**Kick-off: maze-solving robot for schools**

School teams entering the maze class of the national robot competition need a small battery-driven robot that finds its own way through a walled maze. We will sell it as a kit, delivered assembled, about 400 a year. Pupils will write their own code for it, so it must be easy to open up, adjust and repair.

**The maze**
- Corridors are 200 mm clear, on a 200 mm grid, with dead ends.
- Walls are white and at least 50 mm high. The floor is black, smooth and level.
- Rooms are indoors, with lamps and some daylight.

**Targets**
- It turns round on the spot inside a 170 mm circle.
- It has a mass of 350 g at most.
- It reaches at least 0.5 m/s in a straight corridor, also near the end of a charge.
- It runs 0.3 h on a charge at an average draw of 5.5 W.
- It notices walls ahead and on both sides. The distance at which it reacts can be set between 30 and 100 mm with a screwdriver, without dismantling anything.
- Novice code will drive it into walls at full speed. It must survive that, and nothing that senses may be what touches a flat wall first.

**It must fit**
- The balance chargers for 7.4 V packs that schools already own. The battery is charged outside the robot and changed without tools.
- USB micro-B leads for loading code.

**Service**
A teacher can replace wheels, motors and sensors with ordinary hand tools.

**Cost**
Aim for €60 a robot for parts and assembly, with tooling spread over the first year. Processes and suppliers are open.

# The design

## What the corridor and the crash ask for

I size at the 350 g limit, a weight of 3.43 N.

- **Wheel load:** with two driven wheels, about 1.7 N each.
- **Wall hit:** at 0.97 m/s, the free speed on a fresh pack at full duty, which novice code can set, the energy is 0.5 × 0.35 × 0.97² = 0.16 J.
- **Dead ends:** the robot must turn about its own middle, so the axle goes at mid-length and the outline stays close to a circle.

## Layout

| Choice | Taken | Rejected, and why |
|---|---|---|
| Steering | Two driven wheels, a ball at each end | A steered car with 80 mm wheelbase and 40° lock turns about a point 80/tan 40° = 95 mm to its side, so it cannot turn round on the spot in a dead end. Four driven wheels scrub sideways and need two more motors or a belt on each side. |
| Chassis | Two flat decks, 25 mm apart | One deck has no room for the controller: motors fill its middle, five sensors its rim, the battery its tail. A moulded tub with a €6,000 tool (my assumption) adds €15 to each of the first 400. |
| Sensing | Five infrared sensors | Three cannot watch the side walls both ahead of and behind the axle. |
| Turn measurement | Timing, corrected at the walls | Encoders would measure turns, but add cost and wiring to both drives. |

The decks are 128 mm long and about 147 mm wide. Their corners beside the wheels sweep a 152 mm circle. The hubs make the robot 148 mm wide.

## Fitting a gearmotor beside a small wheel

The lower deck's underside is 4.5 mm above the floor and the sheet is 3 mm thick. A 16 mm round gearbox in a cradle with 0.9 mm under its bore puts the axle at 4.5 + 3 + 0.9 + 8.1 = 16.5 mm. That gives a 33 mm tyre. The two motors lie in line, with 13 mm between their solder tags for wires.

**Torque.** At friction 1, a tyre skids at 1.7 N × 16.5 mm = 0.028 N m. The 35:1 gearmotor is rated at 0.03 N m and stalls at 0.15, so the tyres limit the drive.

**Speed.** At 6 V it turns 400 rpm free: π × 33 mm × 400/60 = 0.69 m/s.

**Shaft.** The wheel overhangs the gearbox, with no outer bearing. At the start of the shaft's flat, 1.7 N × 13 mm on a section modulus of 1.96 mm³ gives 11 MPa, which is little for steel: it endures about 200 MPa in rotating bending, and the flat's edge may triple the stress. Wear of the gearbox's bush needs testing.

## Keeping both wheels on the floor

Two wheels and two fixed balls make four supports, and a ball set too low would lift the wheels. Sheet, cradle and tyre can stray by 0.15 + 0.2 + 0.1 = 0.45 mm. I set the balls 0.6 mm above tread level, so the wheels always bear and the robot leans on its rear ball.

Each 10 mm acetal ball snaps into a socket, and the socket snaps into the deck.

## Seeing walls without hitting them

The sensors sit between the decks, with their lenses 28 mm above the floor. One looks ahead. Two look 73° aside from in front of the axle and two look 99° aside from behind it. The front lenses end 1.6 mm inside the deck's nose. The side lenses end about 5 mm inside its flanks.

Round holes in the lower deck let each side sensor turn, but not slide, after loosening one screw from below. With slots and straighter flanks, a front side lens would meet a wall first once slid 0.6 mm outward or turned 3° forward, and a rear one once slid 2 mm outward or turned 9° backward. So the flanks of both decks bulge past the lenses' full swing: with holes up to 36.1 mm from the robot's middle and lenses reaching 33.1 mm from them, that is 69.2 mm, and the decks reach 70.8 mm there. Windows in the upper deck expose the distance trimmers.

An M3 screw at 0.1 N m clamps with about 0.1/(0.2 × 0.003) = 170 N. A bare pillar would press on 11 mm² of acrylic, or 15 MPa, and score it when the sensor is turned. A 9 mm washer on each face of the deck brings this to about 3 MPa.

## Materials and processes at 400 a year

| Piece | Material | Process | What it asks of the shape |
|---|---|---|---|
| Decks | Acrylic, 3 mm extruded | Laser cut | All features go straight through |
| Hubs | Aluminium 6061-T6 | Turned, then milled | Round; pocket open on one side |
| Tyres | Silicone | Pressed in a mould | One side pin for the key hole |
| Motor cradles | PETG | Filament printed | Stands on its end wall, so the bore prints round |
| Caster sockets | PP | Injection moulded | Straight pull, no slides |
| Controller, sensor boards | FR4 | Etched, placed, soldered | Flat |

The cost aim settles the decks. Polycarbonate is tougher but chars under a laser and would need routing. Extruded acrylic also holds 3 ± 0.15 mm, which the snap-in casters need. Small moulds are kept for the tyres and caster sockets, because both must stretch or spring.

## Bought parts and power

Pillars are stock M3 brass spacers: 25 mm between decks, 15 mm under sensors and 10 mm under the controller. The gearmotors, balls, connectors and screws are also catalogue parts.

The run needs 5.5 W × 0.3 h = 1.65 Wh. A 7.4 V, 300 mAh pack holds 2.2 Wh. With both motors stalled at 80% duty it gives 2 × 1.6 × 0.8 = 2.6 A, plus about 0.2 A for the electronics. That is inside the 3 A connector and the 4 A fuse. Fresh off the charger, at 8.4 V, the sum rises to about 3.0 A, the connector's limit, and if pupils' code sets full duty, to 2 × 1.6 × 8.4/6 + 0.2 = 4.7 A, so a stall must stay short. A resettable fuse for each motor, on the controller, ensures that. It holds 0.5 A, and a skidding tyre asks for 0.1 + 1.5 × 0.028/0.15 = 0.38 A, if the motor takes 0.1 A running free (my assumption). It trips at 1 A, so a lasting stall can draw no more than 2 × 1 + 0.2 = 2.2 A. How soon it trips is to be tested.

Two 10 kΩ resistors behind the main switch halve the pack's voltage, to 4.2 V at most, for the processor to read.

## Wires that let the controller lift off

Sensor and motor leads plug in under the controller. Each has a loop between the decks, so the board can be held 35 mm up while its seven plugs go in. The leads pass through openings in the upper deck. No wire crosses a moving joint.

## Assembly and service

1. Snap in the casters, then screw the motors in their cradles to the lower deck.
2. Push on each finished wheel up to the step in its bore. Tighten its set screw through a hole in the tyre.
3. Fit pillars, battery pad, cable clip and sensors.
4. Pass the plugs through the upper deck and screw it down.
5. Plug in and fix the controller.
6. Slide in the battery from the right.

The battery lies 12° askew, so its way out is clear of the rear right sensor. It peels off a hook-and-loop pad. Its connector pulls out at the left flank. Wheels come off with a 1.5 mm hex key. For a motor or sensor, the upper deck comes off first.

## Check against the brief

| Target | Verdict |
|---|---|
| Turn inside 170 mm | Met: 152 mm |
| 350 g | Not shown yet: parts add up to about 320 g, partly on estimated masses, which is under a tenth below the limit; to be weighed. Aluminium deck pillars would save about 19 g |
| 0.5 m/s near end of charge | To be tested: with the pack at 6 V, 80% duty and 1 Ω in the motor's fuse, free speed is 0.54 m/s. At 0.5 m/s about 0.007 N m is left per wheel, and drag of 5% of the weight takes 0.0014, but a motor 10% slow would just miss the target; so the kit's drive routine reads the pack's voltage and raises the duty to 90% near 6 V, giving such a motor 0.9 × 0.9 × 0.69 = 0.56 m/s, or 0.55 behind its fuse |
| 0.3 h at 5.5 W | Met on paper, using 74% of the pack; to be tested |
| Walls at 30 to 100 mm | Range to be tested, also under lamps and daylight, and for light thrown back by the upper deck, which reaches up to 10 mm past the side lenses; if stray light upsets it, the emitters must be pulsed or the lenses hooded; setting through the windows met |
| Senses nothing by touch | Met: whichever way a sensor is turned, its lenses stay inside the decks' edge, by 1.4 mm at the tightest |
| Survives wall hits | To be tested |
| 7.4 V charger, tool-free battery change | Change met: pad and plugs part by hand. Charger to be asked of the schools: theirs must take the pack's 3-pole JST XH balance plug |
| USB micro-B | Met: the socket is at the controller's front edge, open to a lead from over the nose, and its shell is soldered through the board |
| Hand-tool repair | Met: a bare spare motor would need soldering, so we sell spares with their leads soldered on, with plugs on and marked left or right, as the two are wired oppositely |
| €60 | Not shown: parts, assembly and both moulds have to be costed before release; laser-cut decks, stock pillars and no encoders serve it |

**Weak spots still open**
- The screw heads under the sensors are 1.3 mm above the floor, and about 1.0 mm when the robot leans. A higher floor joint will catch them, so we have to ask how high the maze's joints are.
- Timed turns drift with battery voltage and grip. Whether the walls correct this enough to get through a maze is to be tested; if not, the drives need encoders.
- Deck pillars have no washers and press on the acrylic at about 15 MPa, so overtightening can crack it. They need washers too, which aren't in the model yet.
- Only 3 mm of acrylic remains between the front caster hole and the nose. If it cracks in the wall-hit test, the caster must move back.
- The hubs stand about 0.5 mm outside the decks and will rub a side wall first. If that harms the gearboxes, the decks must be made wider than the hubs.
**One that is a miss**
- The pack has no protection circuit of its own. It relies on the fuse and on the 5 V converter stopping below 6 V. We need a pack with one that guards each cell, and this need is missed so far. To be worked out with a supplier: whether such a pack fits in 45 × 16 × 12 mm, the current at which it cuts off, which must be above the 4.7 A that both motors can draw for a moment when pupils' code starts them at full duty, and above nearly twice that for reversing at full speed, and its price.

The model that follows doesn't have the protected pack yet, and I won't release it without one.

design.py (build123d, millimetres) builds the pieces and their assembly, and ends with product, the parts list, where each made piece names the folder of its shop programs. Its other words: bodies: what moves as one, the first standing still; joins: how the copies of a body hold; joints: a tree, each at 0 in the pose drawn; flexible: thin and springy; rolls: how it runs on the floor; cables: drawn only; order: each copy with the way it comes from, and how far; show: about six seconds of the product at work; slack: loose by nature, but captive; along: threaded on before the wire is fixed; yearly: how many are made in a year; spec: the ratings, loads, sizes and flows of such a product; drives: what moves each axis. Part 1 of 2:

FILE: design.py
"""Maze robot: two acrylic decks, two driven wheels, two ball casters, five wall sensors and one controller."""
import math

from build123d import *


# Screws: ISO 7045 M3 and M2, ISO 4026 M3. All have a nylon locking patch; M3 is set to 0.1 N m and M2 to 0.04 above the patch's running torque
M3, M3_PITCH, M3_CORE, M3_CLEAR, M3_LOOSE = 3, 0.5, 2.5, 3.2, 3.4
M2, M2_PITCH, M2_LOOSE = 2, 0.4, 2.4
PAN_HEADS = {M3: (5.6, 2.4, 3.2), M2: (4, 1.6, 2.4)}  # across, high, and across the top
RECESS_W, RECESS_FOOT = 0.7, 1
EDGE_BREAK, KEY_RIB = 0.3, 0.5  # on bought parts
BOARD_SCREW_L, DECK_SCREW_L, SENSOR_SCREW_L, FACE_SCREW_L, SET_SCREW_L = 6, 8, 10, 4, 4
WASHER_D, WASHER_T = 9, 0.8  # ISO 7093 M3, on both sides of the deck under each sensor: 3 MPa on the acrylic, and no scoring when it is turned
INSERT_D, INSERT_L, INSERT_HOLE_L = 4, 6, 7.5

# Pillars: stock M3 spacers
PILLAR_AF, PILLAR_CHAMFER = 5, 0.4
DECK_PILLAR_L, SENSOR_PILLAR_L, BOARD_PILLAR_L = 25, 15, 10
PILLAR_THREAD_L = 8

# Levels over the floor
DECK_T, PCB_T = 3, 1.6
DECK_STRAY = 0.15  # extruded sheet to ISO 7823-2; cast sheet strays too far for the casters
LOWER_Z = 4.5
LOWER_TOP = LOWER_Z + DECK_T
UPPER_Z = LOWER_TOP + DECK_PILLAR_L
UPPER_TOP = UPPER_Z + DECK_T
SENSOR_Z = LOWER_TOP + WASHER_T + SENSOR_PILLAR_L
BOARD_Z = UPPER_TOP + BOARD_PILLAR_L
BOARD_TOP = BOARD_Z + PCB_T

# Outline of both decks
DECK_HALF_L = 64
END_HALF_W, END_R = 29, 25
EAR_X, FLANK_R = 75.3, 100  # the flanks bulge past the full swing of the side sensors' lenses
NOTCH_X, NOTCH_L, NOTCH_R, EAR_R = 51.5, 33.5, 0.5, 3
END_PILLAR_AT, SIDE_PILLAR_AT = (26, 56), (64.5, 22)

# Upper deck
WINDOW, WINDOW_R = 19.5, 3.5
NOSE_WINDOW_Y, FRONT_WINDOW_AT, REAR_WINDOW_AT = 38.5, (31.5, 28), (34, -31)
STRAP_SLOT, STRAP_SLOT_AT = (11, 3), (17, -50)
WIRE_WINDOW, WIRE_WINDOW_Y, SMALL_R = (10, 6), 17, 1
SIDE_OPENING, SIDE_OPENING_X, OPENING_R = (9, 11), 36, 2
CENTRE_OPENING = (26, 17)

# Lower deck
CASTER_Y = 54

# Wheel; z runs outward from the hub's inner face
TYRE_D, TYRE_W, TYRE_R = 33, 20, 1.2
AXLE_Z = TYRE_D / 2
HUB_X, HUB_D, HUB_FLANGE_W, HUB_CHAMFER = 52, 27, 1, 0.3
HUB_W = TYRE_W + 2 * HUB_FLANGE_W
HUB_BORE, HUB_PILOT_D = 3, 2.5  # H7, for the gearmotor's 3 mm D shaft
HUB_HOLES, HUB_HOLE_D, HUB_PCD = 6, 4, 16
HUB_SEAT_D, TYRE_STRETCH = 25, 0.6  # at Shore A 40 it grips with four times the torque at which it skids
HUB_POCKET_D, HUB_BOSS_D, HUB_POCKET_DEPTH, SET_SCREW_Z = 22, 10, 17, 4.5
HUB_LEAD_IN, TYRE_LEAD_IN = 0.7, 1  # the tyre is pushed on over the inner flange
KEY_HOLE_D = 2  # through the tyre, for the 1.5 mm key of the set screw; it faces the floor
WHEEL_TURN = 15

# Gearmotor 16GA-050; z runs outward from the gearbox's face
MOTOR_X, GEARBOX_D = 47.5, 16
GEARBOX_L, CAN_D, CAN_AF, CAN_L, END_CAP_L = 11.5, 15.5, 12, 25, 2
BUSH_D, BUSH_L, FACE_HOLE_PITCH, FACE_HOLE_L = 5, 0.6, 11, 2.5
SHAFT_D, SHAFT_L, SHAFT_IN, SHAFT_PLAY, SHAFT_CHAMFER, FLAT_AT, FLAT_L = 2.97, 11.5, 6, 0.05, 0.2, 1, 9
OUTPUT_GEAR_D, OUTPUT_GEAR_W = 7, 2
TAG, TAG_PITCH = (1.5, 0.4, 2.5), 10  # plus on the tag toward -y turns the shaft clockwise, seen from its end
MOTOR_L = GEARBOX_L + CAN_L + END_CAP_L
HUB_BORE_L = MOTOR_X + SHAFT_L - HUB_X  # the shaft's end stops on a step in the hub

# Motor cradle; origin in the middle of the gearbox's face, x outward
CRADLE_L, CRADLE_W = 18.5, 32
CRADLE_H, CRADLE_R, CRADLE_WALL, CRADLE_PLAY, CRADLE_LEAD_IN = 19, 2, 2, 0.2, 0.4
CRADLE_SCREW_X, CRADLE_SCREW_PITCH = -4.5, 24

# Ball caster; z = 0 is the deck's underside
CASTER_NECK_D, CASTER_WAIST_D, CASTER_TOP_D, CASTER_STEM_H = 13.8, 13.2, 12.9, 9.5
CASTER_BAND_Z, CASTER_WAIST_Z, CASTER_STEP_Z, CASTER_STEP, CASTER_RIM = 4.5, 6, 10, 0.15, 0.7
CASTER_HOLE_D, CASTER_FLANGE_D, CASTER_FLANGE_T, CASTER_WALL, CASTER_WELL_Z = 14, 16, 1, 0.8, 4.8
CASTER_MOUTH_D, CASTER_DRAFT = 9.7, 1
CASTER_SLIT_R, CASTER_SLIT_ARC, CASTER_SLIT_Z = 4.4, 50, 8  # they part the cup into two jaws, and free the tongues
CASTER_TONGUE_ARC, CASTER_TONGUE_T, CASTER_BARB_D, CASTER_BARB_LAND = 32, 1, 14.8, 0.3
CASTER_CATCH_Z = DECK_T + 2 * DECK_STRAY
BALL_D, BALL_PLAY = 10, 0.1
BALL_LIFT = 0.6  # sheet, cradle and tyre stray 0.15, 0.2 and 0.1, so the wheels always bear; it leans on the rear ball
BALL_Z = BALL_D / 2 + BALL_LIFT

# Controller
BOARD_L, BOARD_W, BOARD_R, BOARD_STEP_R = 81.5, 30, 2, 0.6
WAIST_HALF_L, WAIST_DEPTH, RECESS_HALF_W, RECESS_DEPTH = 18.5, 1.2, 5.2, 2
BOARD_HOLE_AT = (38, 12.25)
MOTOR_PAD_X, MOTOR_PAD_Y, MOTOR_PAD_PITCH = 33.6, 0.8, 4
MOTOR_PIN_X = 35.6
POWER_PAD_AT, POWER_PAD_PITCH = (-15.7, -8.7), 4
SPARE_PADS_AT, START_PADS_AT, PROGRAM_PADS_AT, PROGRAM_PITCH = (-33.5, 13.6), (-33.7, -7.6), (-16.8, 0.55), 2.1
WIRE_HOLE_D, SPARE_HOLE_D, PROGRAM_HOLE_D = 1.2, 0.7, 0.5
MODE_AT, MODE_SWITCH, MODE_SLOT, MODE_SLIDER = (30.1, -9.65), (9.1, 6.7, 4), (1.3, 3.4, 0.8), (1.1, 1.2, 1.3)
POWER_AT, POWER_SWITCH, POWER_SLOT, POWER_KNOB = (-9.4, -8.8), (3.5, 8.5, 3.5), (1.7, 3.6, 1), (1.5, 1.5, 3)
BUTTONS_AT, BUTTON, BUTTON_KEY = {"start": (-31.6, -12), "reset": (-9, -2.25)}, (3.9, 2.9, 1.4), (2.8, 2, 0.7)
BUTTON_STUD_D, BUTTON_STUD_H = 0.5, 0.2
KNOB_AT, KNOB_CASE, KNOB_D, KNOB_H = (32, 11.2), (4.5, 4.5, 2.5), 2.4, 0.4
GULL_LEG, POWER_LEG, POWER_LEG_PITCH, SOLDER_TAB = (0.7, 1, 1.8), (1.2, 0.6, 0.4), 2.5, (0.8, 0.8, 0.5)
BRIDGES_AT, BRIDGE, BRIDGE_LEG, BRIDGE_PITCH = [(-25.7, 1.1), (22.8, 1.2)], (6.4, 7.5, 2.4), (0.4, 1.4, 0.6), 1  # PG-DSO-12
BRIDGE_SLUG = (7.8, 4.2, 0.9)
FUSE_AT, FUSE = (24, 10), (4.5, 3.2, 0.8)  # one for each motor, size 1812
USB_AT, USB_SOCKET, USB_MOUTH, USB_LEG_X = (10, 11.8), (7.5, 5, 2.6), (6.9, 4, 1.85), 3.4  # it stands 0.5 past the front edge
# Sensor sockets under it (JST GH, 1.25 mm): x, y and turn
DOWN_SOCKETS = {"front": (0, 1.4, 0), "rear left": (-4.2, -5.5, 180), "rear right": (4.2, -5.5, 180)}
SIDE_SOCKETS = {"front left": (-23, -6.7, 90), "front right": (0, 8.2, 0)}
GH_PITCH, GH_SOCKET, GH_PLUG, GH_INSERTED = 1.25, (7, 4.25, 4.05), (5, 3, 5.7), 2.6
# Motor sockets under it, and the battery's balance plug (JST XH, 2.5 mm)
XH_PITCH, XH_SOCKET, XH_PLUG, XH_INSERTED, XH_PIN_REACH, XH_COLLAR = 2.5, (7.4, 6.1, 7), (5.7, 4.1, 7.75), 5.5, 2.2, 0.8

# Wall sensor; origin at its screw, y along its line of sight
SENSOR_W, SENSOR_FRONT, SENSOR_BACK, SENSOR_R = 14.5, 25, 6.5, 0.5
NOSE_SENSOR_Y, REAR_SENSOR_XY, FRONT_AIM = 29.5, 25.5, 73
FRONT_SENSOR_XY = 24.5  # both are set alike, and so far in that the decks meet a wall before the optics
REAR_AIM = 99  # both rear sensors are set alike, and so far back that they look past the side pillars
TRIMMER_AT, TRIMMER, TRIMMER_ROTOR_D, TRIMMER_CROSS = (3.3, 9), (7, 6.6, 4.9), 3.2, (2.8, 0.6, 0.8)
TRIMMER_TICKS, TRIMMER_TICK, TRIMMER_DIAL_D, TRIMMER_SWEEP = 9, (0.5, 0.25, 0.15), 4.8, 240
OPTIC_X, OPTIC_Y, OPTIC_PAD_Y = 3.7, 24.3, 22.5
OPTIC_D, OPTIC_L, OPTIC_RIM_D, OPTIC_RIM_L = 5, 8.6, 5.8, 1
PIN_PITCH, PIN, LEAD, LEAD_BELOW = 2.54, 0.64, 0.5, 1
HEADER_Y, HEADER_H, HEADER_PIN_Z, HEADER_PIN_L = -4.7, 2.5, 3.8, 7
HOUSING, HOUSING_Y = (7.7, 14, 2.6), -6.1  # Harwin M20
HEADER_HOLE_D, LEAD_HOLE_D = 1, 0.8
PLUG_GRIP = 0.04

# Battery; it lies askew, so that neither it nor its way out is under a sensor
BATTERY, BATTERY_AT, BATTERY_TURN = (45, 16, 12), (14.5, -40), -12
BATTERY_R, BATTERY_PAD, BATTERY_PEEL = 1.5, (30, 12, 3), 6
BALANCE_AT = (-14.5, -58)

# Its JST RCY plug and socket lie in a clip at the left flank, and are drawn out of it to be parted
RCY_AT, RCY_TURN = (-38.5, -44.5), 48
RCY_SHROUD, RCY_PLUG, RCY_INSERTED, RCY_PITCH = (6.6, 17, 3.8), (5.2, 13.5, 2.5), 7.5, 2.5
CLIP_Y, CLIP_BASE, CLIP_T, CLIP_PLAY, CLIP_SQUEEZE, CLIP_BARB = 11.5, (10, 10, 1.5), 0.8, 0.2, 0.2, 0.5

# Wires
SENSOR_WIRE_D, MOTOR_WIRE_D, BATTERY_WIRE_D, POWER_WIRE_D = 1, 1.2, 1.4, 1.7  # AWG 28, 24, 22, and 22 in silicone
BEND, LANE = 3.1, 1.25  # radius, and distance from wire to wire, in diameters
# Each lead has a loop between these levels, so that the controller can be plugged while it is held this high
DECK_RUN_Z, LOW_RUN_Z, HIGH_RUN_Z, LOOP_X, LOOP_Y, CONTROLLER_LIFT = 9, 22, 31.5, 28, 13, 35

BASE = (Align.CENTER, Align.CENTER, Align.MIN)
HANG = (Align.CENTER, Align.CENTER, Align.MAX)


def pair(x, y):
    return [(-x, y), (x, y)]


def four(x, y):
    return pair(x, y) + pair(x, -y)


DECK_PILLARS = four(*END_PILLAR_AT) + four(*SIDE_PILLAR_AT)
BOARD_PILLARS = four(*BOARD_HOLE_AT)
CRADLE_SCREWS = four(MOTOR_X + CRADLE_SCREW_X, CRADLE_SCREW_PITCH / 2)
FACE_HOLES = [(0, k * FACE_HOLE_PITCH / 2) for k in (-1, 1)]
SENSORS = {"front": (0, NOSE_SENSOR_Y, 0),
           "front left": (-FRONT_SENSOR_XY, FRONT_SENSOR_XY, FRONT_AIM), "front right": (FRONT_SENSOR_XY, FRONT_SENSOR_XY, -FRONT_AIM),
           "rear left": (-REAR_SENSOR_XY, -REAR_SENSOR_XY, REAR_AIM), "rear right": (REAR_SENSOR_XY, -REAR_SENSOR_XY, -REAR_AIM)}
POWER_PADS = [(POWER_PAD_AT[0] + k * POWER_PAD_PITCH / 2, POWER_PAD_AT[1]) for k in (1, -1)]
MOTOR_PADS = [[(side * MOTOR_PAD_X, MOTOR_PAD_Y + k * side * MOTOR_PAD_PITCH / 2) for k in (-1, 1)] for side in (-1, 1)]
MOTOR_PINS = [[(side * MOTOR_PIN_X, MOTOR_PAD_Y + k * side * XH_PITCH / 2) for k in (-1, 1)] for side in (-1, 1)]
SPARE_PADS = [(SPARE_PADS_AT[0] + i * PIN_PITCH, SPARE_PADS_AT[1] - k * PIN_PITCH) for i in range(2) for k in range(3)]
START_PADS = [(START_PADS_AT[0] + k * PIN_PITCH, START_PADS_AT[1]) for k in range(3)]
PROGRAM_PADS = [(PROGRAM_PADS_AT[0] + k * PROGRAM_PITCH, PROGRAM_PADS_AT[1]) for k in range(5)]
USB_LEGS = [(USB_AT[0] + k * USB_LEG_X, USB_AT[1]) for k in (-1, 1)]
HEADER_PINS = [(k * PIN_PITCH, HEADER_Y) for k in (-1, 0, 1)]
OPTIC_LEADS = [(x + k * PIN_PITCH / 2, OPTIC_PAD_Y) for x in (-OPTIC_X, OPTIC_X) for k in (-1, 1)]
TRIMMER_LEGS = [(-PIN_PITCH, 0), (0, PIN_PITCH), (PIN_PITCH, 0)]


def near(sketch, points):
    """The corners of a sketch that lie at these points."""
    return [sketch.vertices().sort_by_distance((x, y, 0))[0] for x, y in points]


def deck_outline():
    notch_y = NOTCH_L / 2
    with BuildSketch() as outline:
        with BuildLine():
            RadiusArc((END_HALF_W, DECK_HALF_L), (EAR_X, notch_y), FLANK_R)
            Polyline((EAR_X, notch_y), (NOTCH_X, notch_y), (NOTCH_X, -notch_y), (EAR_X, -notch_y))
            RadiusArc((EAR_X, -notch_y), (END_HALF_W, -DECK_HALF_L), FLANK_R)
            Polyline((END_HALF_W, -DECK_HALF_L), (0, -DECK_HALF_L), (0, DECK_HALF_L), (END_HALF_W, DECK_HALF_L))
        make_face()
        mirror(about=Plane.YZ)
        fillet(near(outline, four(END_HALF_W, DECK_HALF_L)), END_R)
        fillet(near(outline, four(EAR_X, notch_y)), EAR_R)
        fillet(near(outline, four(NOTCH_X, notch_y)), NOTCH_R)
    return outline.sketch


def make_lower_deck():
    outline = deck_outline()
    with BuildPart() as deck:
        extrude(outline, amount=DECK_T, dir=(0, 0, 1))
        with BuildSketch():
            with Locations(*DECK_PILLARS):
                Circle(M3_CLEAR / 2)
            with Locations(*CRADLE_SCREWS):
                Circle(M3_CLEAR / 2)
            with Locations((0, CASTER_Y), (0, -CASTER_Y)):
                Circle(CASTER_HOLE_D / 2)
            # The sensors' pillars can turn over these holes, but not slide
            with Locations(*[(x, y) for x, y, _ in SENSORS.values()]):
                Circle(M3_CLEAR / 2)
        extrude(amount=DECK_T, mode=Mode.SUBTRACT)
    return deck.part


def make_upper_deck():
    outline = deck_outline()
    with BuildPart() as deck:
        extrude(outline, amount=DECK_T, dir=(0, 0, 1))
        with BuildSketch():
            with Locations(*DECK_PILLARS, *BOARD_PILLARS):
                Circle(M3_CLEAR / 2)
            # A window over each sensor's trimmer
            with Locations((0, NOSE_WINDOW_Y), *pair(*FRONT_WINDOW_AT), *pair(*REAR_WINDOW_AT)):
                RectangleRounded(WINDOW, WINDOW, WINDOW_R)
            with Locations(*pair(*STRAP_SLOT_AT)):
                RectangleRounded(*STRAP_SLOT, SMALL_R)
            # Ways for the wires
            with Locations((0, WIRE_WINDOW_Y), (0, -WIRE_WINDOW_Y)):
                RectangleRounded(*WIRE_WINDOW, SMALL_R)
            with Locations(*pair(SIDE_OPENING_X, 0)):
                RectangleRounded(*SIDE_OPENING, OPENING_R)
            RectangleRounded(*CENTRE_OPENING, OPENING_R)
        extrude(amount=DECK_T, mode=Mode.SUBTRACT)
    return deck.part


def pillar(length):
    """Hexagon spacer, M3 at both ends; a short one is tapped through."""
    corner_r = PILLAR_AF / math.sqrt(3)
    with BuildPart() as post:
        with BuildSketch():
            RegularPolygon(corner_r, 6)
        extrude(amount=length)
        with BuildSketch(Plane.XZ):
            end_r, rise = corner_r - PILLAR_CHAMFER, 2 * PILLAR_CHAMFER
            Polygon((0, 0), (end_r, 0), (end_r + rise, rise), (end_r + rise, length - rise), (end_r, length), (0, length), align=None)
        revolve(axis=Axis.Z, mode=Mode.INTERSECT)
        Cylinder(M3 / 2, PILLAR_THREAD_L, align=BASE, mode=Mode.SUBTRACT)
        with Locations((0, 0, length)):
            Cylinder(M3 / 2, PILLAR_THREAD_L, align=HANG, mode=Mode.SUBTRACT)
    return post.part


def make_deck_pillar():
    return pillar(DECK_PILLAR_L)


def make_sensor_pillar():
    return pillar(SENSOR_PILLAR_L)


def make_board_pillar():
    return pillar(BOARD_PILLAR_L)


def make_hub():
    with BuildPart() as hub:
        Cylinder(HUB_D / 2, HUB_W, align=BASE)
        chamfer(hub.edges().group_by(Axis.Z)[0], HUB_LEAD_IN)
        chamfer(hub.edges().group_by(Axis.Z)[-1], HUB_CHAMFER)
        # Bore, with a step for the shaft's end, and a countersink at each mouth
        with BuildSketch(Plane.XZ):
            bore, pilot, mouth = HUB_BORE / 2, HUB_PILOT_D / 2, HUB_BORE / 2 + HUB_CHAMFER
            Polygon((0, 0), (mouth, 0), (bore, HUB_CHAMFER), (bore, HUB_BORE_L), (pilot, HUB_BORE_L), (pilot, HUB_W - mouth + pilot), (mouth, HUB_W), (0, HUB_W), align=None)
        revolve(axis=Axis.Z, mode=Mode.SUBTRACT)
        # Seat of the tyre, between two flanges
        with BuildSketch(Plane.XY.offset(HUB_FLANGE_W)):
            Circle(HUB_D)
            Circle(HUB_SEAT_D / 2, mode=Mode.SUBTRACT)
        extrude(amount=TYRE_W, mode=Mode.SUBTRACT)
        with BuildSketch():
            Circle(HUB_POCKET_D / 2)
            Circle(HUB_BOSS_D / 2, mode=Mode.SUBTRACT)
        extrude(amount=HUB_POCKET_DEPTH, mode=Mode.SUBTRACT)
        with PolarLocations(HUB_PCD / 2, HUB_HOLES, start_angle=180 / HUB_HOLES):
            Cylinder(HUB_HOLE_D / 2, HUB_W, align=BASE, mode=Mode.SUBTRACT)
        # M3 thread in the boss, and the key's way through the rim
        with Locations(Pos(0, 0, SET_SCREW_Z) * Rot(0, 90, 0)):
            Cylinder(M3 / 2, HUB_PCD / 2, align=BASE, mode=Mode.SUBTRACT)
            with Locations((0, 0, HUB_PCD / 2)):
                Cylinder(M3_LOOSE / 2, HUB_D / 2, align=BASE, mode=Mode.SUBTRACT)
    return hub.part


def make_tyre():
    """Drawn as moulded; stretched on the hub it is about 0.5 larger across"""
    with BuildPart() as tyre:
        Cylinder(TYRE_D / 2, TYRE_W, align=BASE)
        fillet(tyre.edges().filter_by(GeomType.CIRCLE), TYRE_R)
        Cylinder((HUB_SEAT_D - TYRE_STRETCH) / 2, TYRE_W, align=BASE, mode=Mode.SUBTRACT)
        chamfer(tyre.faces().sort_by(Axis.Z)[-1].inner_wires()[0].edges(), TYRE_LEAD_IN)
        with Locations(Pos(0, 0, SET_SCREW_Z - HUB_FLANGE_W) * Rot(0, 90, 0)):
            Cylinder(KEY_HOLE_D / 2, TYRE_D, align=BASE, mode=Mode.SUBTRACT)
    return tyre.part


def make_motor_cradle():
    """The gearbox slides into its sleeve, and is screwed by its face to the end wall."""
    floor = LOWER_TOP - AXLE_Z
    with BuildPart() as cradle:
        with Locations((CRADLE_WALL, 0, floor)):
            Box(CRADLE_L, CRADLE_W, CRADLE_H, align=(Align.MAX, Align.CENTER, Align.MIN))
        fillet(cradle.edges().filter_by(Axis.X).group_by(Axis.Z)[-1], CRADLE_R)
        with BuildSketch(Plane.YZ):
            Circle((GEARBOX_D + CRADLE_PLAY) / 2)
        extrude(amount=-CRADLE_L, mode=Mode.SUBTRACT)
        chamfer(cradle.faces().sort_by(Axis.X)[0].inner_wires()[0].edges(), CRADLE_LEAD_IN)
        # Pilot for the gearbox's bush, and its two screws
        with BuildSketch(Plane.YZ):
            Circle((BUSH_D + CRADLE_PLAY) / 2)
            with GridLocations(FACE_HOLE_PITCH, 0, 2, 1):
                Circle(M2_LOOSE / 2)
        extrude(amount=CRADLE_WALL, mode=Mode.SUBTRACT)
        # Heat-set inserts, which bear on the deck
        with Locations((CRADLE_SCREW_X, 0, floor)), GridLocations(0, CRADLE_SCREW_PITCH, 1, 2):
            Cylinder(INSERT_D / 2, INSERT_HOLE_L, align=BASE, mode=Mode.SUBTRACT)
    return cradle.part


def make_controller():
    x, y = BOARD_L / 2, BOARD_W / 2
    steps = [(WAIST_HALF_L, y - WAIST_DEPTH), (WAIST_HALF_L + WAIST_DEPTH, y), (x, RECESS_HALF_W + RECESS_DEPTH), (x - RECESS_DEPTH, RECESS_HALF_W)]
    with BuildPart() as board:
        with BuildSketch() as outline:
            Polygon((0, 0), (x - RECESS_DEPTH, 0), steps[3], steps[2], (x, y), steps[1], steps[0], (0, y - WAIST_DEPTH), align=None)
            mirror(about=Plane.YZ)
            mirror(about=Plane.XZ)
            fillet(near(outline, four(x, y)), BOARD_R)
            fillet(near(outline, [p for step in steps for p in four(*step)]), BOARD_STEP_R)
            for points, d in ((BOARD_PILLARS, M3_CLEAR), (POWER_PADS + MOTOR_PADS[0] + MOTOR_PADS[1], WIRE_HOLE_D), (MOTOR_PINS[0] + MOTOR_PINS[1], HEADER_HOLE_D),
                              (SPARE_PADS + START_PADS, SPARE_HOLE_D), (PROGRAM_PADS, PROGRAM_HOLE_D), (USB_LEGS, HEADER_HOLE_D)):
                with Locations(*points):
                    Circle(d / 2, mode=Mode.SUBTRACT)
        extrude(amount=PCB_T, dir=(0, 0, 1))
    return board.part


def make_sensor_board():
    with BuildPart() as board:
        with BuildSketch():
            with Locations((0, (SENSOR_FRONT - SENSOR_BACK) / 2)):
                RectangleRounded(SENSOR_W, SENSOR_FRONT + SENSOR_BACK, SENSOR_R)
            Circle(M3_CLEAR / 2, mode=Mode.SUBTRACT)
            with Locations(*HEADER_PINS):
                Circle(HEADER_HOLE_D / 2, mode=Mode.SUBTRACT)
            with Locations(*OPTIC_LEADS, *[(TRIMMER_AT[0] + x, TRIMMER_AT[1] + y) for x, y in TRIMMER_LEGS]):
                Circle(LEAD_HOLE_D / 2, mode=Mode.SUBTRACT)
        extrude(amount=PCB_T)
    return board.part


def make_gearmotor():
    with BuildPart() as motor:
        Cylinder(GEARBOX_D / 2, GEARBOX_L, align=HANG)
        chamfer(motor.edges().group_by(Axis.Z)[-1], EDGE_BREAK)
        Cylinder(BUSH_D / 2, BUSH_L, align=BASE)
        with BuildSketch(Plane.XY.offset(-GEARBOX_L)):
            Circle(CAN_D / 2)
            Rectangle(CAN_AF, CAN_D, mode=Mode.INTERSECT)
        extrude(amount=-(CAN_L + END_CAP_L))
        with Locations((0, 0, -MOTOR_L)):
            Cylinder(BUSH_D / 2, END_CAP_L / 2, align=HANG)
            with GridLocations(0, TAG_PITCH, 1, 2):
                Box(*TAG, align=HANG)
        with Locations(*FACE_HOLES):
            Cylinder(M2 / 2, FACE_HOLE_L, align=HANG, mode=Mode.SUBTRACT)
        # Bronze bush, and room for the output gear
        with Locations((0, 0, -SHAFT_IN - SHAFT_PLAY)):
            Cylinder((SHAFT_D + SHAFT_PLAY) / 2, SHAFT_L, align=BASE, mode=Mode.SUBTRACT)
            Cylinder(OUTPUT_GEAR_D / 2 + SHAFT_PLAY, OUTPUT_GEAR_W + 2 * SHAFT_PLAY, align=BASE, mode=Mode.SUBTRACT)
    return motor.part


def make_motor_shaft():
    with BuildPart() as shaft:
        with Locations((0, 0, -SHAFT_IN)):
            Cylinder(SHAFT_D / 2, SHAFT_IN + SHAFT_L, align=BASE)
            Cylinder(OUTPUT_GEAR_D / 2, OUTPUT_GEAR_W, align=BASE)
        chamfer(shaft.edges().group_by(Axis.Z)[-1], SHAFT_CHAMFER)
        with Locations((FLAT_AT, 0, SHAFT_L)):
            Box(SHAFT_D, SHAFT_D, FLAT_L, align=(Align.MIN, Align.CENTER, Align.MAX), mode=Mode.SUBTRACT)
    return shaft.part


def lean(height):
    """The draft of a moulded wall of the caster."""
    return height * math.tan(math.radians(CASTER_DRAFT))


def caster_sectors(outline, arc):
    """A section, turned through this arc on two opposite sides of the caster."""
    with BuildPart() as sectors:
        for way in (0, 180):
            with BuildSketch(Plane.XZ.rotated((0, 0, way - arc / 2))):
                Polygon(*outline, align=None)
            revolve(axis=Axis.Z, revolution_arc=arc)
    return sectors.part


def caster_barb():
    """The outside of a tongue, from the barb's edge up to its root in the tapered stem."""
    barb, waist = CASTER_BARB_D / 2, CASTER_WAIST_D / 2
    taper = (waist - CASTER_TOP_D / 2) / (DECK_T + CASTER_STEM_H - CASTER_WAIST_Z)
    return [(barb, CASTER_CATCH_Z), (barb - lean(CASTER_BARB_LAND), CASTER_CATCH_Z + CASTER_BARB_LAND), (waist, CASTER_WAIST_Z), (waist - taper * (CASTER_SLIT_Z - CASTER_WAIST_Z), CASTER_SLIT_Z)]


def make_caster_socket():
    """The flange carries the deck, two barbed tongues keep it in its hole, and the hole keeps the jaws shut on the ball."""
    top, centre, seat = DECK_T + CASTER_STEM_H, BALL_Z - LOWER_Z, BALL_D / 2 + BALL_PLAY
    neck, flange, mouth, bore = CASTER_NECK_D / 2, CASTER_FLANGE_D / 2, CASTER_MOUTH_D / 2, CASTER_TOP_D / 2 - CASTER_RIM
    step = bore - lean(top - CASTER_STEP_Z)
    lip_z, root = centre - math.sqrt(seat ** 2 - mouth ** 2), caster_barb()[-1][0] - CASTER_TONGUE_T
    slits = caster_sectors([(CASTER_SLIT_R, 0), (CASTER_SLIT_R, -top), (2 * flange, -top), (2 * flange, CASTER_SLIT_Z), (CASTER_SLIT_R + lean(CASTER_SLIT_Z), CASTER_SLIT_Z)], CASTER_SLIT_ARC)
    tongues = caster_sectors([*caster_barb(), (root, CASTER_SLIT_Z), (neck - CASTER_TONGUE_T, CASTER_CATCH_Z)], CASTER_TONGUE_ARC)
    with BuildPart() as socket:
        with BuildSketch(Plane.XZ):
            Polygon((seat, -CASTER_FLANGE_T), (flange - lean(CASTER_FLANGE_T), -CASTER_FLANGE_T), (flange, 0), (neck, 0), (neck - lean(CASTER_BAND_Z), CASTER_BAND_Z),
                    (CASTER_WAIST_D / 2, CASTER_WAIST_Z), (CASTER_TOP_D / 2, top), (bore, top), (step, CASTER_STEP_Z), (step - CASTER_STEP, CASTER_STEP_Z),
                    (step - CASTER_STEP - lean(CASTER_STEP_Z - CASTER_WELL_Z), CASTER_WELL_Z), (0, CASTER_WELL_Z), (0, lip_z), (mouth, lip_z), align=None)
        revolve(axis=Axis.Z)
        with Locations((0, 0, centre)):
            Sphere(seat + CASTER_WALL, arc_size1=0, align=BASE)
            Sphere(seat, mode=Mode.SUBTRACT)
        add(slits, mode=Mode.SUBTRACT)
        add(tongues)
    return socket.part


def make_caster_ball():
    with BuildPart() as ball:
        Sphere(BALL_D / 2)
    return ball.part


def make_trimmer():
    with BuildPart() as trimmer:
        Box(*TRIMMER, align=BASE)
        chamfer(trimmer.edges().filter_by(Axis.Z), EDGE_BREAK)
        with Locations((0, 0, TRIMMER[2])):
            Cylinder(TRIMMER_ROTOR_D / 2, TRIMMER[2] / 2, align=HANG, mode=Mode.SUBTRACT)
            with PolarLocations(TRIMMER_DIAL_D / 2, TRIMMER_TICKS, start_angle=180 - TRIMMER_SWEEP / 2, angular_range=TRIMMER_SWEEP, endpoint=True):
                Box(*TRIMMER_TICK, align=HANG, mode=Mode.SUBTRACT)
        with Locations(*TRIMMER_LEGS):
            Cylinder(LEAD / 2, PCB_T + LEAD_BELOW, align=HANG)
    return trimmer.part


def make_trimmer_rotor():
    with BuildPart() as rotor:
        with Locations((0, 0, TRIMMER[2])):
            Cylinder(TRIMMER_ROTOR_D / 2, TRIMMER[2] / 2, align=HANG)
            with PolarLocations(0, 2, angular_range=180):
                Box(*TRIMMER_CROSS, align=HANG, mode=Mode.SUBTRACT)
    return rotor.part


def bent_pins(xs, d, height, reach):
    """Pins that rise through a board, whose top is z = 0, and are bent over along y."""
    with BuildPart() as pins:
        for x in xs:
            with BuildLine() as way:
                FilletPolyline((x, 0, -PCB_T - LEAD_BELOW), (x, 0, height), (x, reach, height), radius=1.5 * d)
            with BuildSketch(Plane.XY.offset(-PCB_T - LEAD_BELOW)):
                with Locations((x, 0)):
                    Rectangle(d, d)
            sweep(path=way.line)
    return pins.part


def make_optic():
    """5 mm infrared emitter or receiver, lying along y; origin between its pads."""
    axis_z, start = OPTIC_RIM_D / 2, OPTIC_Y - OPTIC_PAD_Y
    leads = bent_pins((-PIN_PITCH / 2, PIN_PITCH / 2), LEAD, axis_z, start + OPTIC_RIM_L / 2)
    with BuildPart() as optic:
        with Locations(Pos(0, start, axis_z) * Rot(-90, 0, 0)):
            Cylinder(OPTIC_RIM_D / 2, OPTIC_RIM_L, align=BASE)
            Cylinder(OPTIC_D / 2, OPTIC_L - OPTIC_D / 2, align=BASE)
            with Locations((0, 0, OPTIC_L - OPTIC_D / 2)):
                Sphere(OPTIC_D / 2, arc_size1=0, align=BASE)
        add(leads)
    return optic.part


def make_header():
    with BuildPart() as header:
        Box(3 * PIN_PITCH, PIN_PITCH, HEADER_H, align=BASE)
        with GridLocations(PIN_PITCH, 0, 3, 1):
            Box(PIN, PIN, HEADER_H, align=BASE, mode=Mode.SUBTRACT)
    return header.part


def make_header_pin():
    return bent_pins([0], PIN, HEADER_PIN_Z, -HEADER_PIN_L)


def make_sensor_plug():
    """Origin in the middle of its mouth; the wires leave toward -y."""
    with BuildPart() as plug:
        Box(*HOUSING, align=(Align.CENTER, Align.MAX, Align.CENTER))
        chamfer(plug.edges().filter_by(Axis.Y), EDGE_BREAK)
        with GridLocations(PIN_PITCH, 0, 3, 1):
            Box(PIN - PLUG_GRIP, HEADER_PIN_L, PIN - PLUG_GRIP, align=(Align.CENTER, Align.MAX, Align.CENTER), mode=Mode.SUBTRACT)
    return plug.part


def plug_body(size, grip=0):
    """The nose of a JST plug, along z from its tip; the rib is its key."""
    with BuildPart() as body:
        Box(size[0] - grip, size[1] - grip, size[2], align=BASE)
        with Locations((0, size[1] / 2)):
            Box(GH_PITCH, KEY_RIB, size[2], align=BASE)
    return body.part


def make_gh_plug():
    body = plug_body(GH_PLUG)
    with BuildPart() as plug:
        add(body)
        chamfer(plug.edges().group_by(Axis.Z)[0].sort_by(Axis.Y)[0], EDGE_BREAK)
    return plug.part


def make_gh_socket():
    """Its back is z = 0, its mouth faces +z."""
    body = plug_body(GH_PLUG, PLUG_GRIP)
    with BuildPart() as socket:
        Box(*GH_SOCKET, align=BASE)
        with Locations((0, 0, GH_SOCKET[2] - GH_INSERTED)):
            add(body, mode=Mode.SUBTRACT)
    return socket.part


def make_xh_plug(poles):
    width = XH_PLUG[0] + (poles - 2) * XH_PITCH
    body = plug_body((width, *XH_PLUG[1:]))
    with BuildPart() as plug:
        add(body)
        chamfer(plug.edges().group_by(Axis.Z)[0].sort_by(Axis.Y)[0], EDGE_BREAK)
        with Locations((0, 0, XH_PLUG[2])):
            Box(width + 2 * XH_COLLAR, XH_PLUG[1] + 2 * XH_COLLAR, XH_COLLAR, align=HANG)
    return plug.part


XH_SEAT = Pos(0, XH_PIN_REACH + XH_SOCKET[2] - XH_INSERTED, XH_SOCKET[1] / 2) * Rot(-90, 0, 0)


def make_motor_socket():
    """It lies on the board with its mouth toward +y; origin between its pins."""
    body, pins = plug_body(XH_PLUG, PLUG_GRIP), bent_pins((-XH_PITCH / 2, XH_PITCH / 2), PIN, XH_SOCKET[1] / 2, XH_PIN_REACH + PIN)
    with BuildPart() as socket:
        with Locations((0, XH_PIN_REACH)):
            Box(XH_SOCKET[0], XH_SOCKET[2], XH_SOCKET[1], align=(Align.CENTER, Align.MIN, Align.MIN))
        with Locations(XH_SEAT):
            add(body, mode=Mode.SUBTRACT)
        add(pins)
    return socket.part


def make_bridge():
    with BuildPart() as chip:
        Box(*BRIDGE, align=BASE)
        chamfer(chip.edges().group_by(Axis.Z)[-1], EDGE_BREAK)
        with GridLocations(BRIDGE_PITCH, BRIDGE[1] + BRIDGE_LEG[1], 6, 2):
            Box(*BRIDGE_LEG, align=BASE)
        Box(*BRIDGE_SLUG, align=BASE)
    return chip.part


def make_motor_fuse():
    with BuildPart() as fuse:
        Box(*FUSE, align=BASE)
    return fuse.part


def make_usb_socket():
    """Its mouth faces +y; two legs of its shell go through the board."""
    with BuildPart() as socket:
        Box(*USB_SOCKET, align=BASE)
        with Locations((0, USB_SOCKET[1] / 2, USB_SOCKET[2] / 2)):
            Box(*USB_MOUTH, align=(Align.CENTER, Align.MAX, Align.CENTER), mode=Mode.SUBTRACT)
        with Locations(*pair(USB_LEG_X, 0)):
            Cylinder(PIN / 2, PCB_T + LEAD_BELOW, align=HANG)
    return socket.part


def make_mode_switch():
    with BuildPart() as switch:
        Box(*MODE_SWITCH, align=BASE)
        chamfer(switch.edges().group_by(Axis.Z)[-1], EDGE_BREAK)
        with GridLocations(PIN_PITCH, MODE_SWITCH[1] + GULL_LEG[1] / 2, 3, 2):
            Box(*GULL_LEG, align=BASE)
        with Locations((0, 0, MODE_SWITCH[2])), GridLocations(PIN_PITCH, 0, 3, 1):
            Box(*MODE_SLOT, align=HANG, mode=Mode.SUBTRACT)
    return switch.part


def make_power_switch():
    with BuildPart() as switch:
        Box(*POWER_SWITCH, align=BASE)
        fillet(switch.edges().filter_by(Axis.Y).group_by(Axis.Z)[-1], EDGE_BREAK)
        with GridLocations(POWER_SWITCH[0] + POWER_LEG[0], POWER_LEG_PITCH, 2, 3):
            Box(*POWER_LEG, align=BASE)
        with Locations((0, 0, POWER_SWITCH[2])):
            Box(*POWER_SLOT, align=HANG, mode=Mode.SUBTRACT)
    return switch.part


def make_slider(size):
    with BuildPart() as slider:
        Box(*size, align=BASE)
        chamfer(slider.edges().group_by(Axis.Z)[-1], EDGE_BREAK / 2)
    return slider.part


def make_button():
    with BuildPart() as button:
        Box(*BUTTON, align=BASE)
        with BuildSketch(Plane.XY.offset(BUTTON[2])):
            SlotOverall(*BUTTON_KEY[:2])
        extrude(amount=BUTTON_KEY[2])
        fillet(button.edges().group_by(Axis.Z)[-1], EDGE_BREAK)
        with Locations((0, 0, BUTTON[2])), GridLocations(BUTTON[0] - 1.5 * BUTTON_STUD_D, BUTTON[1] - 1.5 * BUTTON_STUD_D, 2, 2):
            Cylinder(BUTTON_STUD_D / 2, BUTTON_STUD_H, align=BASE)
        with GridLocations(BUTTON[0], 0, 2, 1):
            Box(*SOLDER_TAB, align=BASE)
    return button.part


def make_speed_trimmer():
    with BuildPart() as trimmer:
        Box(*KNOB_CASE, align=BASE)
        with Locations((0, KNOB_CASE[1] / 2), *pair(KNOB_CASE[0] / 4, -KNOB_CASE[1] / 2)):
            Box(*SOLDER_TAB, align=BASE)
        with BuildSketch(Plane.XY.offset(KNOB_CASE[2])):
            Circle(KNOB_D / 2)
            Rectangle(TRIMMER_CROSS[1], TRIMMER_CROSS[0], mode=Mode.SUBTRACT)
        extrude(amount=KNOB_H)
    return trimmer.part


def make_battery():
    with BuildPart() as battery:
        Box(*BATTERY, align=BASE)
        fillet(battery.edges(), BATTERY_R)
    return battery.part


def make_battery_pad():
    with BuildPart() as pad:
        Box(*BATTERY_PAD, align=BASE)
    return pad.part


def make_rcy_shroud():
    """Its mouth is at y = 0; the wires leave toward +y."""
    with BuildPart() as shroud:
        Box(*RCY_SHROUD, align=(Align.CENTER, Align.MIN, Align.CENTER))
        with BuildSketch(Plane.XZ) as mouth:
            Rectangle(RCY_PLUG[0] - PLUG_GRIP, RCY_PLUG[2] - PLUG_GRIP)
            chamfer(mouth.vertices().group_by(Axis.Y)[-1], KEY_RIB)
        extrude(amount=-RCY_INSERTED, mode=Mode.SUBTRACT)
    return shroud.part


def make_rcy_plug():
    """Its tip is at y = 0; two bevels key it."""
    with BuildPart() as plug:
        Box(*RCY_PLUG, align=(Align.CENTER, Align.MAX, Align.CENTER))
        chamfer(plug.edges().filter_by(Axis.Y).group_by(Axis.Z)[-1], KEY_RIB)
    return plug.part


def make_cable_clip():
    """Open toward -x; its arm presses on the socket, and its barb stands behind the socket's edge."""
    side, roof = RCY_SHROUD[0] / 2 + CLIP_PLAY, CLIP_BASE[2] + RCY_SHROUD[2]
    arm = [(side, roof + CLIP_PLAY), (-side, roof - CLIP_SQUEEZE), (-side - CLIP_BARB, roof - CLIP_BARB), (-CLIP_BASE[0] / 2, roof + CLIP_PLAY)]
    with BuildPart() as clip:
        Box(*CLIP_BASE, align=BASE)
        with BuildSketch(Plane.XZ):
            Polygon((side, 0), *arm, *[(x, z + CLIP_T) for x, z in arm[:0:-1]], (side + CLIP_T, roof + CLIP_PLAY + CLIP_T), (side + CLIP_T, 0), align=None)
        extrude(amount=CLIP_BASE[1] / 2, both=True)
    return clip.part


def make_screw(d, length):
    across, high, top = PAN_HEADS[d]
    with BuildPart() as screw:
        with BuildSketch(Plane.XZ):
            with BuildLine():
                Polyline((top / 2, high), (0, high), (0, -length), (d / 2 - EDGE_BREAK, -length), (d / 2, EDGE_BREAK - length), (d / 2, 0), (across / 2, 0), (across / 2, high / 2))
                TangentArc((across / 2, high / 2), (top / 2, high), tangent=(0, 1))
            make_face()
        revolve(axis=Axis.Z)
        # Cross recess
        for plane in (Plane.XZ, Plane.YZ):
            with BuildSketch(plane):
                Polygon((-d / 2, high), (-RECESS_FOOT / 2, high / 4), (RECESS_FOOT / 2, high / 4), (d / 2, high), align=None)
            extrude(amount=RECESS_W / 2, both=True, mode=Mode.SUBTRACT)
    return screw.part


def make_washer():
    with BuildPart() as washer:
        Cylinder(WASHER_D / 2, WASHER_T, align=BASE)
        Cylinder(M3_CLEAR / 2, WASHER_T, align=BASE, mode=Mode.SUBTRACT)
    return washer.part


def make_insert():
    with BuildPart() as insert:
        Cylinder(INSERT_D / 2, INSERT_L, align=HANG)
        Cylinder(M3 / 2, INSERT_L, align=HANG, mode=Mode.SUBTRACT)
    return insert.part


def make_set_screw():
    with BuildPart() as screw:
        Cylinder(M3 / 2, SET_SCREW_L, align=HANG)
        chamfer(screw.edges().group_by(Axis.Z)[0], M3_PITCH)
        with BuildSketch():
            RegularPolygon(M3 / 4, 6, major_radius=False)
        extrude(amount=-SET_SCREW_L / 2, mode=Mode.SUBTRACT)
    return screw.part


# Places
FLIP, UNDER = Rot(180, 0, 0), Rot(0, 180, 0)
SIDES = [Rot(0, 0, 180), Rot(0, 0, 0)]  # left, right
CRADLES = [side * Pos(MOTOR_X, 0, AXLE_Z) for side in SIDES]
MOTORS = [Pos(side * MOTOR_X, 0, AXLE_Z) * Rot(0, side * 90, 0) for side in (-1, 1)]  # both have their plus tag to the rear
WHEELS = [side * Pos(HUB_X, 0, AXLE_Z) * Rot(0, 90, 0) * Rot(0, 0, WHEEL_TURN) for side in SIDES]
CASTERS = [Pos(0, y, LOWER_Z) for y in (CASTER_Y, -CASTER_Y)]
SENSOR_TOPS = {name: Pos(x, y, SENSOR_Z + PCB_T) * Rot(0, 0, aim) for name, (x, y, aim) in SENSORS.items()}
# The front sensor has its header underneath, which leaves its neighbours' plugs room to come off and their wires room to bend
HEADER_FACES = {**SENSOR_TOPS, "front": SENSOR_TOPS["front"] * Pos(0, 0, -PCB_T) * UNDER}
SOCKETS = {**{name: Pos(x, y, BOARD_Z) * Rot(0, 0, way) * FLIP for name, (x, y, way) in DOWN_SOCKETS.items()},
           **{name: Pos(x, y, BOARD_Z - GH_SOCKET[1] / 2) * Rot(0, 0, way) * Rot(-90, 0, 0) * Pos(0, 0, -GH_SOCKET[2] / 2) for name, (x, y, way) in SIDE_SOCKETS.items()}}
GH_SEAT = Pos(0, 0, GH_SOCKET[2] - GH_INSERTED)
MOTOR_SOCKETS = [Pos(side * MOTOR_PIN_X, MOTOR_PAD_Y, BOARD_Z) * Rot(0, 0, side * 90) * UNDER for side in (-1, 1)]
PAD = Pos(*BATTERY_AT, LOWER_TOP) * Rot(0, 0, BATTERY_TURN)
PACK = PAD * Pos(0, 0, BATTERY_PAD[2])
BALANCE = Pos(*BALANCE_AT, LOWER_TOP + XH_PLUG[1] / 2 + XH_COLLAR) * Rot(-90, 0, 0) * Rot(0, 0, 180)
CLIP = Pos(*RCY_AT, LOWER_TOP) * Rot(0, 0, RCY_TURN) * Pos(0, CLIP_Y)
RCY = CLIP * Pos(0, -CLIP_Y, CLIP_BASE[2] + RCY_SHROUD[2] / 2)


def leaves(place, way):
    """A direction of a placed piece, in the product's frame."""
    return list((place * Pos(*way)).position - place.position)


def wire(d, colour, *corners):
    """A wire in straight runs between these corners, with a round bend at each."""
    ways = [(b - a).normalized() for a, b in zip(corners, corners[1:])]
    points = [(corners[0], ways[0])]
    for corner, before, after in zip(corners[1:], ways, ways[1:]):
        run = BEND * d * math.tan(math.radians(before.get_angle(after) / 2))
        points += [(corner - before * run, before), (corner + after * run, after)]
    points.append((corners[-1], ways[-1]))
    return {"d": d, "finish": f"{colour} plastic", "through": [["chassis", list(p), list(way)] for p, way in points]}


def lead(d, colours, *stations):
    """Wires side by side. A station is a corner of their middle line, and the step from one wire to the next there."""
    middle = (len(colours) - 1) / 2
    return [wire(d, colour, *(Vector(corner) + step * (k - middle) for corner, step in stations)) for k, colour in enumerate(colours)]


def row(place, point, *step):
    """A station in the frame of a placed piece."""
    return (place * Pos(*point)).position, Vector(leaves(place, step))


def lanes(d):
    return Vector(LANE * d, 0, 0), Vector(0, LANE * d, 0), Vector(0, 0, LANE * d)


def sensor_lead(name, colours):
    """Signal, ground and supply, from a sensor to its socket."""
    def out(run):
        return row(HEADER_FACES[name], (0, HOUSING_Y - HOUSING[1] - run, HEADER_PIN_Z), -PIN_PITCH if name == "front" else PIN_PITCH, 0, 0)

    X, Y, Z = lanes(SENSOR_WIRE_D)
    plug, (bend, across) = row(SOCKETS[name] * GH_SEAT, (0, 0, GH_PLUG[2]), GH_PITCH, 0, 0), out(BEND * SENSOR_WIRE_D + EDGE_BREAK)
    (x, y, z), side = plug[0], math.copysign(1, bend.X)
    down = (bend.X, bend.Y, LOW_RUN_Z), across.normalized() * 1.2 * LANE * SENSOR_WIRE_D
    hairpin = [((side * LOOP_X, math.copysign(LOOP_Y, bend.Y), level), -side * Y) for level in (LOW_RUN_Z, HIGH_RUN_Z)]
    if name == "front":  # along the lower deck between the motors, and back
        way = [((0, bend.Y, DECK_RUN_Z), X), ((0, -16, DECK_RUN_Z), X), ((0, -16, 15.5), X), ((x, y, 15.5), X)]
    elif name == "front right":  # out beside the motor, back over its own plug, and up through the front wire window
        way = [down, *hairpin, ((x, 28, HIGH_RUN_Z), X - 1.7 * Y), ((x, WIRE_WINDOW_Y, HIGH_RUN_Z), X), ((x, WIRE_WINDOW_Y, z), X)]
    elif name == "front left":  # over its own sensor, and up under the controller's left end
        way = [down, ((-15, 9, LOW_RUN_Z), 1.2 * Y - X / 2), ((-15, 9, HIGH_RUN_Z), X + Y), ((-25, 25, HIGH_RUN_Z), 1.6 * Y), ((-37, 17, 28.5), Y / 2 - X), ((-37, 3, 28.5), -1.3 * X), ((-37, y, z), 1.3 * Y + Z / 2)]
    else:  # out beside the motor, and back under the upper deck
        way = [down, *hairpin, ((x, -LOOP_Y, HIGH_RUN_Z), -X - side * Y), ((x, y, HIGH_RUN_Z), -X)]
    return lead(SENSOR_WIRE_D, colours, out(0), (bend, across), *way, plug)


def motor_lead(side, socket):
    """From its plug down through the middle of the upper deck, in a loop over the motor, to the solder tags.
    Red goes to the plus tag; the left plug has its poles the other way round, as that motor faces the other way."""
    across, tags, tag_x = -side * lanes(MOTOR_WIRE_D)[1], Vector(0, -side * TAG_PITCH, 0), side * (MOTOR_X - MOTOR_L - TAG[2] + EDGE_BREAK)
    plug = row(socket * XH_SEAT, (0, 0, XH_PLUG[2]), XH_PITCH, 0, 0)
    loop = [((side * x, 3, z), across) for x, z in ((10.5, plug[0].Z), (10.5, HIGH_RUN_Z), (LOOP_X, HIGH_RUN_Z), (LOOP_X, 24))]
    return lead(MOTOR_WIRE_D, POLES[::side], plug, *loop, ((tag_x, 0, 24), tags), ((tag_x, 0, AXLE_Z + TAG[0] / 2), tags))


def power_lead():
    """From its pads round the controller's rear edge, down between the motors, in a loop behind them, to the socket."""
    X, Y, Z = lanes(POWER_WIRE_D)
    pads = (*POWER_PAD_AT, BOARD_TOP + POWER_WIRE_D / 2), Vector(POWER_PAD_PITCH, 0, 0)
    return lead(POWER_WIRE_D, POLES, pads, ((-15.5, -15, 49.5), 1.6 * X + Y / 2), ((-3, -19, 48.5), 0.7 * Y + 0.8 * Z), ((9.5, -16, 40.4), 0.7 * Y - X), ((9.5, -1.2, 40), -X),
                ((4.5, -1.2, 27), -X), ((4.5, -1.2, DECK_RUN_Z), -X), ((4.5, -LOOP_Y, DECK_RUN_Z), -X - Y), ((LOOP_X, -LOOP_Y, DECK_RUN_Z), -Y), ((LOOP_X, -LOOP_Y, 19.7), -Y),
                ((-17, -LOOP_Y, 19.7), -Y), ((-28, -20, 15), -Y), row(RCY, (10, 24, 0), 0, -RCY_PITCH, 0), row(RCY, (0, 24, 0), RCY_PITCH, -RCY_PITCH, 0), row(RCY, (0, RCY_SHROUD[1], 0), RCY_PITCH, 0, 0))

def battery_leads():
    """The power lead lies in a loop over the tail; the short balance lead taps both ends of the pack and its middle."""
    X, Y, _ = lanes(BATTERY_WIRE_D)
    end, tail = PACK * Pos(-BATTERY[0] / 2, 0), RCY_INSERTED - RCY_PLUG[1]
    power = lead(BATTERY_WIRE_D, POLES, row(end, (0, 0, 9), 0, RCY_PITCH, 0), ((-14, -34.5, 19.5), 1.3 * Y - X), ((-14, -58, 19.5), -X), ((-14, -58, 30), -X), ((-19, -38, 30), -1.2 * X),
                 row(RCY, (13, -11.7, 0), 0, RCY_PITCH, 0), row(RCY, (0, -11.7, 0), RCY_PITCH, RCY_PITCH, 0), row(RCY, (0, tail, 0), RCY_PITCH, 0, 0))
    balance = lead(SENSOR_WIRE_D, BALANCE_COLOURS, row(end, (0, 0, 3.5), 0, XH_PITCH, 0), ((BALANCE_AT[0], -34.5, 14), Y - X),
                   row(BALANCE, (0, 0, XH_PLUG[2] + 3), XH_PITCH, 0, 0), row(BALANCE, (0, 0, XH_PLUG[2]), XH_PITCH, 0, 0))
    return power + balance


SENSOR_COLOURS = {"front": ("orange", "black", "red"), "front left": ("#2d55c8", "#8a5a44", "grey"), "front right": ("#3fae86", "black", "yellow"),
                  "rear left": ("#7a4fb0", "grey", "#2d55c8"), "rear right": ("white", "black", "red")}
POLES, BALANCE_COLOURS = ("black", "#d8232f"), ("black", "white", "#d8232f")

if __name__ == "__main__":
    deck_pillar, sensor_pillar, board_pillar = make_deck_pillar(), make_sensor_pillar(), make_board_pillar()
    hub, tyre, cradle, sensor_board = make_hub(), make_tyre(), make_motor_cradle(), make_sensor_board()
    gearmotor, shaft, socket, ball = make_gearmotor(), make_motor_shaft(), make_caster_socket(), make_caster_ball()
    trimmer, rotor, optic, header, sensor_plug = make_trimmer(), make_trimmer_rotor(), make_optic(), make_header(), make_sensor_plug()
    gh_socket, gh_plug, motor_socket, motor_plug = make_gh_socket(), make_gh_plug(), make_motor_socket(), make_xh_plug(2)
    board_screw, deck_screw, sensor_screw, face_screw = make_screw(M3, BOARD_SCREW_L), make_screw(M3, DECK_SCREW_L), make_screw(M3, SENSOR_SCREW_L), make_screw(M2, FACE_SCREW_L)
    washer, insert, set_screw = make_washer(), make_insert(), make_set_screw()
    bridge, motor_fuse, mode_slider, button, header_pin = make_bridge(), make_motor_fuse(), make_slider(MODE_SLIDER), make_button(), make_header_pin()
    sensor_posts = [(x, y) for x, y, _ in SENSORS.values()]
    tops, faces = SENSOR_TOPS.values(), HEADER_FACES.values()
    assembly = Compound(children=[
        Pos(0, 0, LOWER_Z) * make_lower_deck(),  # Lower deck-1
        Pos(0, 0, UPPER_Z) * make_upper_deck(),  # Upper deck-1
        *[Pos(x, y, LOWER_TOP) * deck_pillar for x, y in DECK_PILLARS],  # Deck pillar
        *[Pos(x, y, LOWER_TOP + WASHER_T) * sensor_pillar for x, y in sensor_posts],  # Sensor pillar
        *[Pos(x, y, UPPER_TOP) * board_pillar for x, y in BOARD_PILLARS],  # Board pillar
        *[place * socket for place in CASTERS],  # Caster socket
        *[Pos(0, y, BALL_Z) * ball for y in (CASTER_Y, -CASTER_Y)],  # Caster ball
        *[place * cradle for place in CRADLES],  # Motor cradle
        *[Pos(x, y, LOWER_TOP) * FLIP * insert for x, y in CRADLE_SCREWS],  # Cradle insert
        *[place * gearmotor for place in MOTORS],  # Gearmotor
        *[place * Pos(0, 0, MOTOR_X - HUB_X) * shaft for place in WHEELS],  # Motor shaft
        *[place * hub for place in WHEELS],  # Hub
        *[place * Pos(0, 0, HUB_FLANGE_W) * tyre for place in WHEELS],  # Tyre
        *[place * Pos(FLAT_AT + SET_SCREW_L, 0, SET_SCREW_Z) * Rot(0, 90, 0) * set_screw for place in WHEELS],  # Set screw
        *[top * Pos(0, 0, -PCB_T) * sensor_board for top in tops],  # Sensor board
        *[top * Pos(*TRIMMER_AT) * trimmer for top in tops],  # Trimmer
        *[top * Pos(*TRIMMER_AT) * rotor for top in tops],  # Trimmer rotor
        *[top * Pos(-OPTIC_X, OPTIC_PAD_Y) * optic for top in tops],  # Emitter
        *[top * Pos(OPTIC_X, OPTIC_PAD_Y) * optic for top in tops],  # Receiver
        *[face * Pos(0, HEADER_Y) * header for face in faces],  # Sensor header
        *[face * Pos(x, y) * header_pin for face in faces for x, y in HEADER_PINS],  # Header pin
        *[face * Pos(0, HOUSING_Y, HEADER_PIN_Z) * sensor_plug for face in faces],  # Sensor plug
        Pos(0, 0, BOARD_Z) * make_controller(),  # Controller-1
        *[Pos(x, y, BOARD_TOP) * bridge for x, y in BRIDGES_AT],  # Bridge driver
        *[Pos(x, y, BOARD_TOP) * motor_fuse for x, y in pair(*FUSE_AT)],  # Motor fuse
        Pos(*MODE_AT, BOARD_TOP) * make_mode_switch(),  # Mode switch-1
        *[Pos(*MODE_AT, BOARD_TOP) * Pos(k * PIN_PITCH, 0, MODE_SWITCH[2] - MODE_SLOT[2]) * mode_slider for k in (-1, 0, 1)],  # Mode slider
        Pos(*POWER_AT, BOARD_TOP) * make_power_switch(),  # Power switch-1
        Pos(*POWER_AT, BOARD_TOP) * Pos(0, (POWER_KNOB[1] - POWER_SLOT[1]) / 2, POWER_SWITCH[2] - POWER_SLOT[2]) * make_slider(POWER_KNOB),  # Power knob-1
        *[Pos(x, y, BOARD_TOP) * button for x, y in BUTTONS_AT.values()],  # Push button
        Pos(*KNOB_AT, BOARD_TOP) * make_speed_trimmer(),  # Speed trimmer-1
        Pos(*USB_AT, BOARD_TOP) * make_usb_socket(),  # USB socket-1
        *[SOCKETS[name] * gh_socket for name in DOWN_SOCKETS],  # Upright socket
        *[SOCKETS[name] * gh_socket for name in SIDE_SOCKETS],  # Side socket
        *[place * GH_SEAT * gh_plug for place in SOCKETS.values()],  # Controller plug
        *[place * motor_socket for place in MOTOR_SOCKETS],  # Motor socket
        *[place * XH_SEAT * motor_plug for place in MOTOR_SOCKETS],  # Motor plug
        PAD * make_battery_pad(),  # Battery pad-1
        PACK * make_battery(),  # Battery-1
        BALANCE * make_xh_plug(3),  # Balance plug-1
        CLIP * make_cable_clip(),  # Cable clip-1
        RCY * make_rcy_shroud(),  # Power socket-1
        RCY * Pos(0, RCY_INSERTED) * make_rcy_plug(),  # Battery plug-1
        *[Pos(x, y, LOWER_Z) * FLIP * deck_screw for x, y in DECK_PILLARS + CRADLE_SCREWS],  # Deck screw
        *[Pos(x, y, UPPER_Z) * FLIP * deck_screw for x, y in BOARD_PILLARS],  # Deck screw
        *[Pos(x, y, UPPER_TOP) * deck_screw for x, y in DECK_PILLARS],  # Deck screw
        *[top * board_screw for top in tops],  # Board screw
        *[Pos(x, y, BOARD_TOP) * board_screw for x, y in BOARD_PILLARS[1:3]],  # Board screw
        *[Pos(x, y, z) * washer for z in (LOWER_TOP, LOWER_Z - WASHER_T) for x, y in sensor_posts],  # Sensor washer
        *[Pos(x, y, LOWER_Z - WASHER_T) * FLIP * sensor_screw for x, y in sensor_posts],  # Sensor screw
        *[place * Pos(x, y, CRADLE_WALL) * face_screw for place in MOTORS for x, y in FACE_HOLES],  # Face screw
    ])
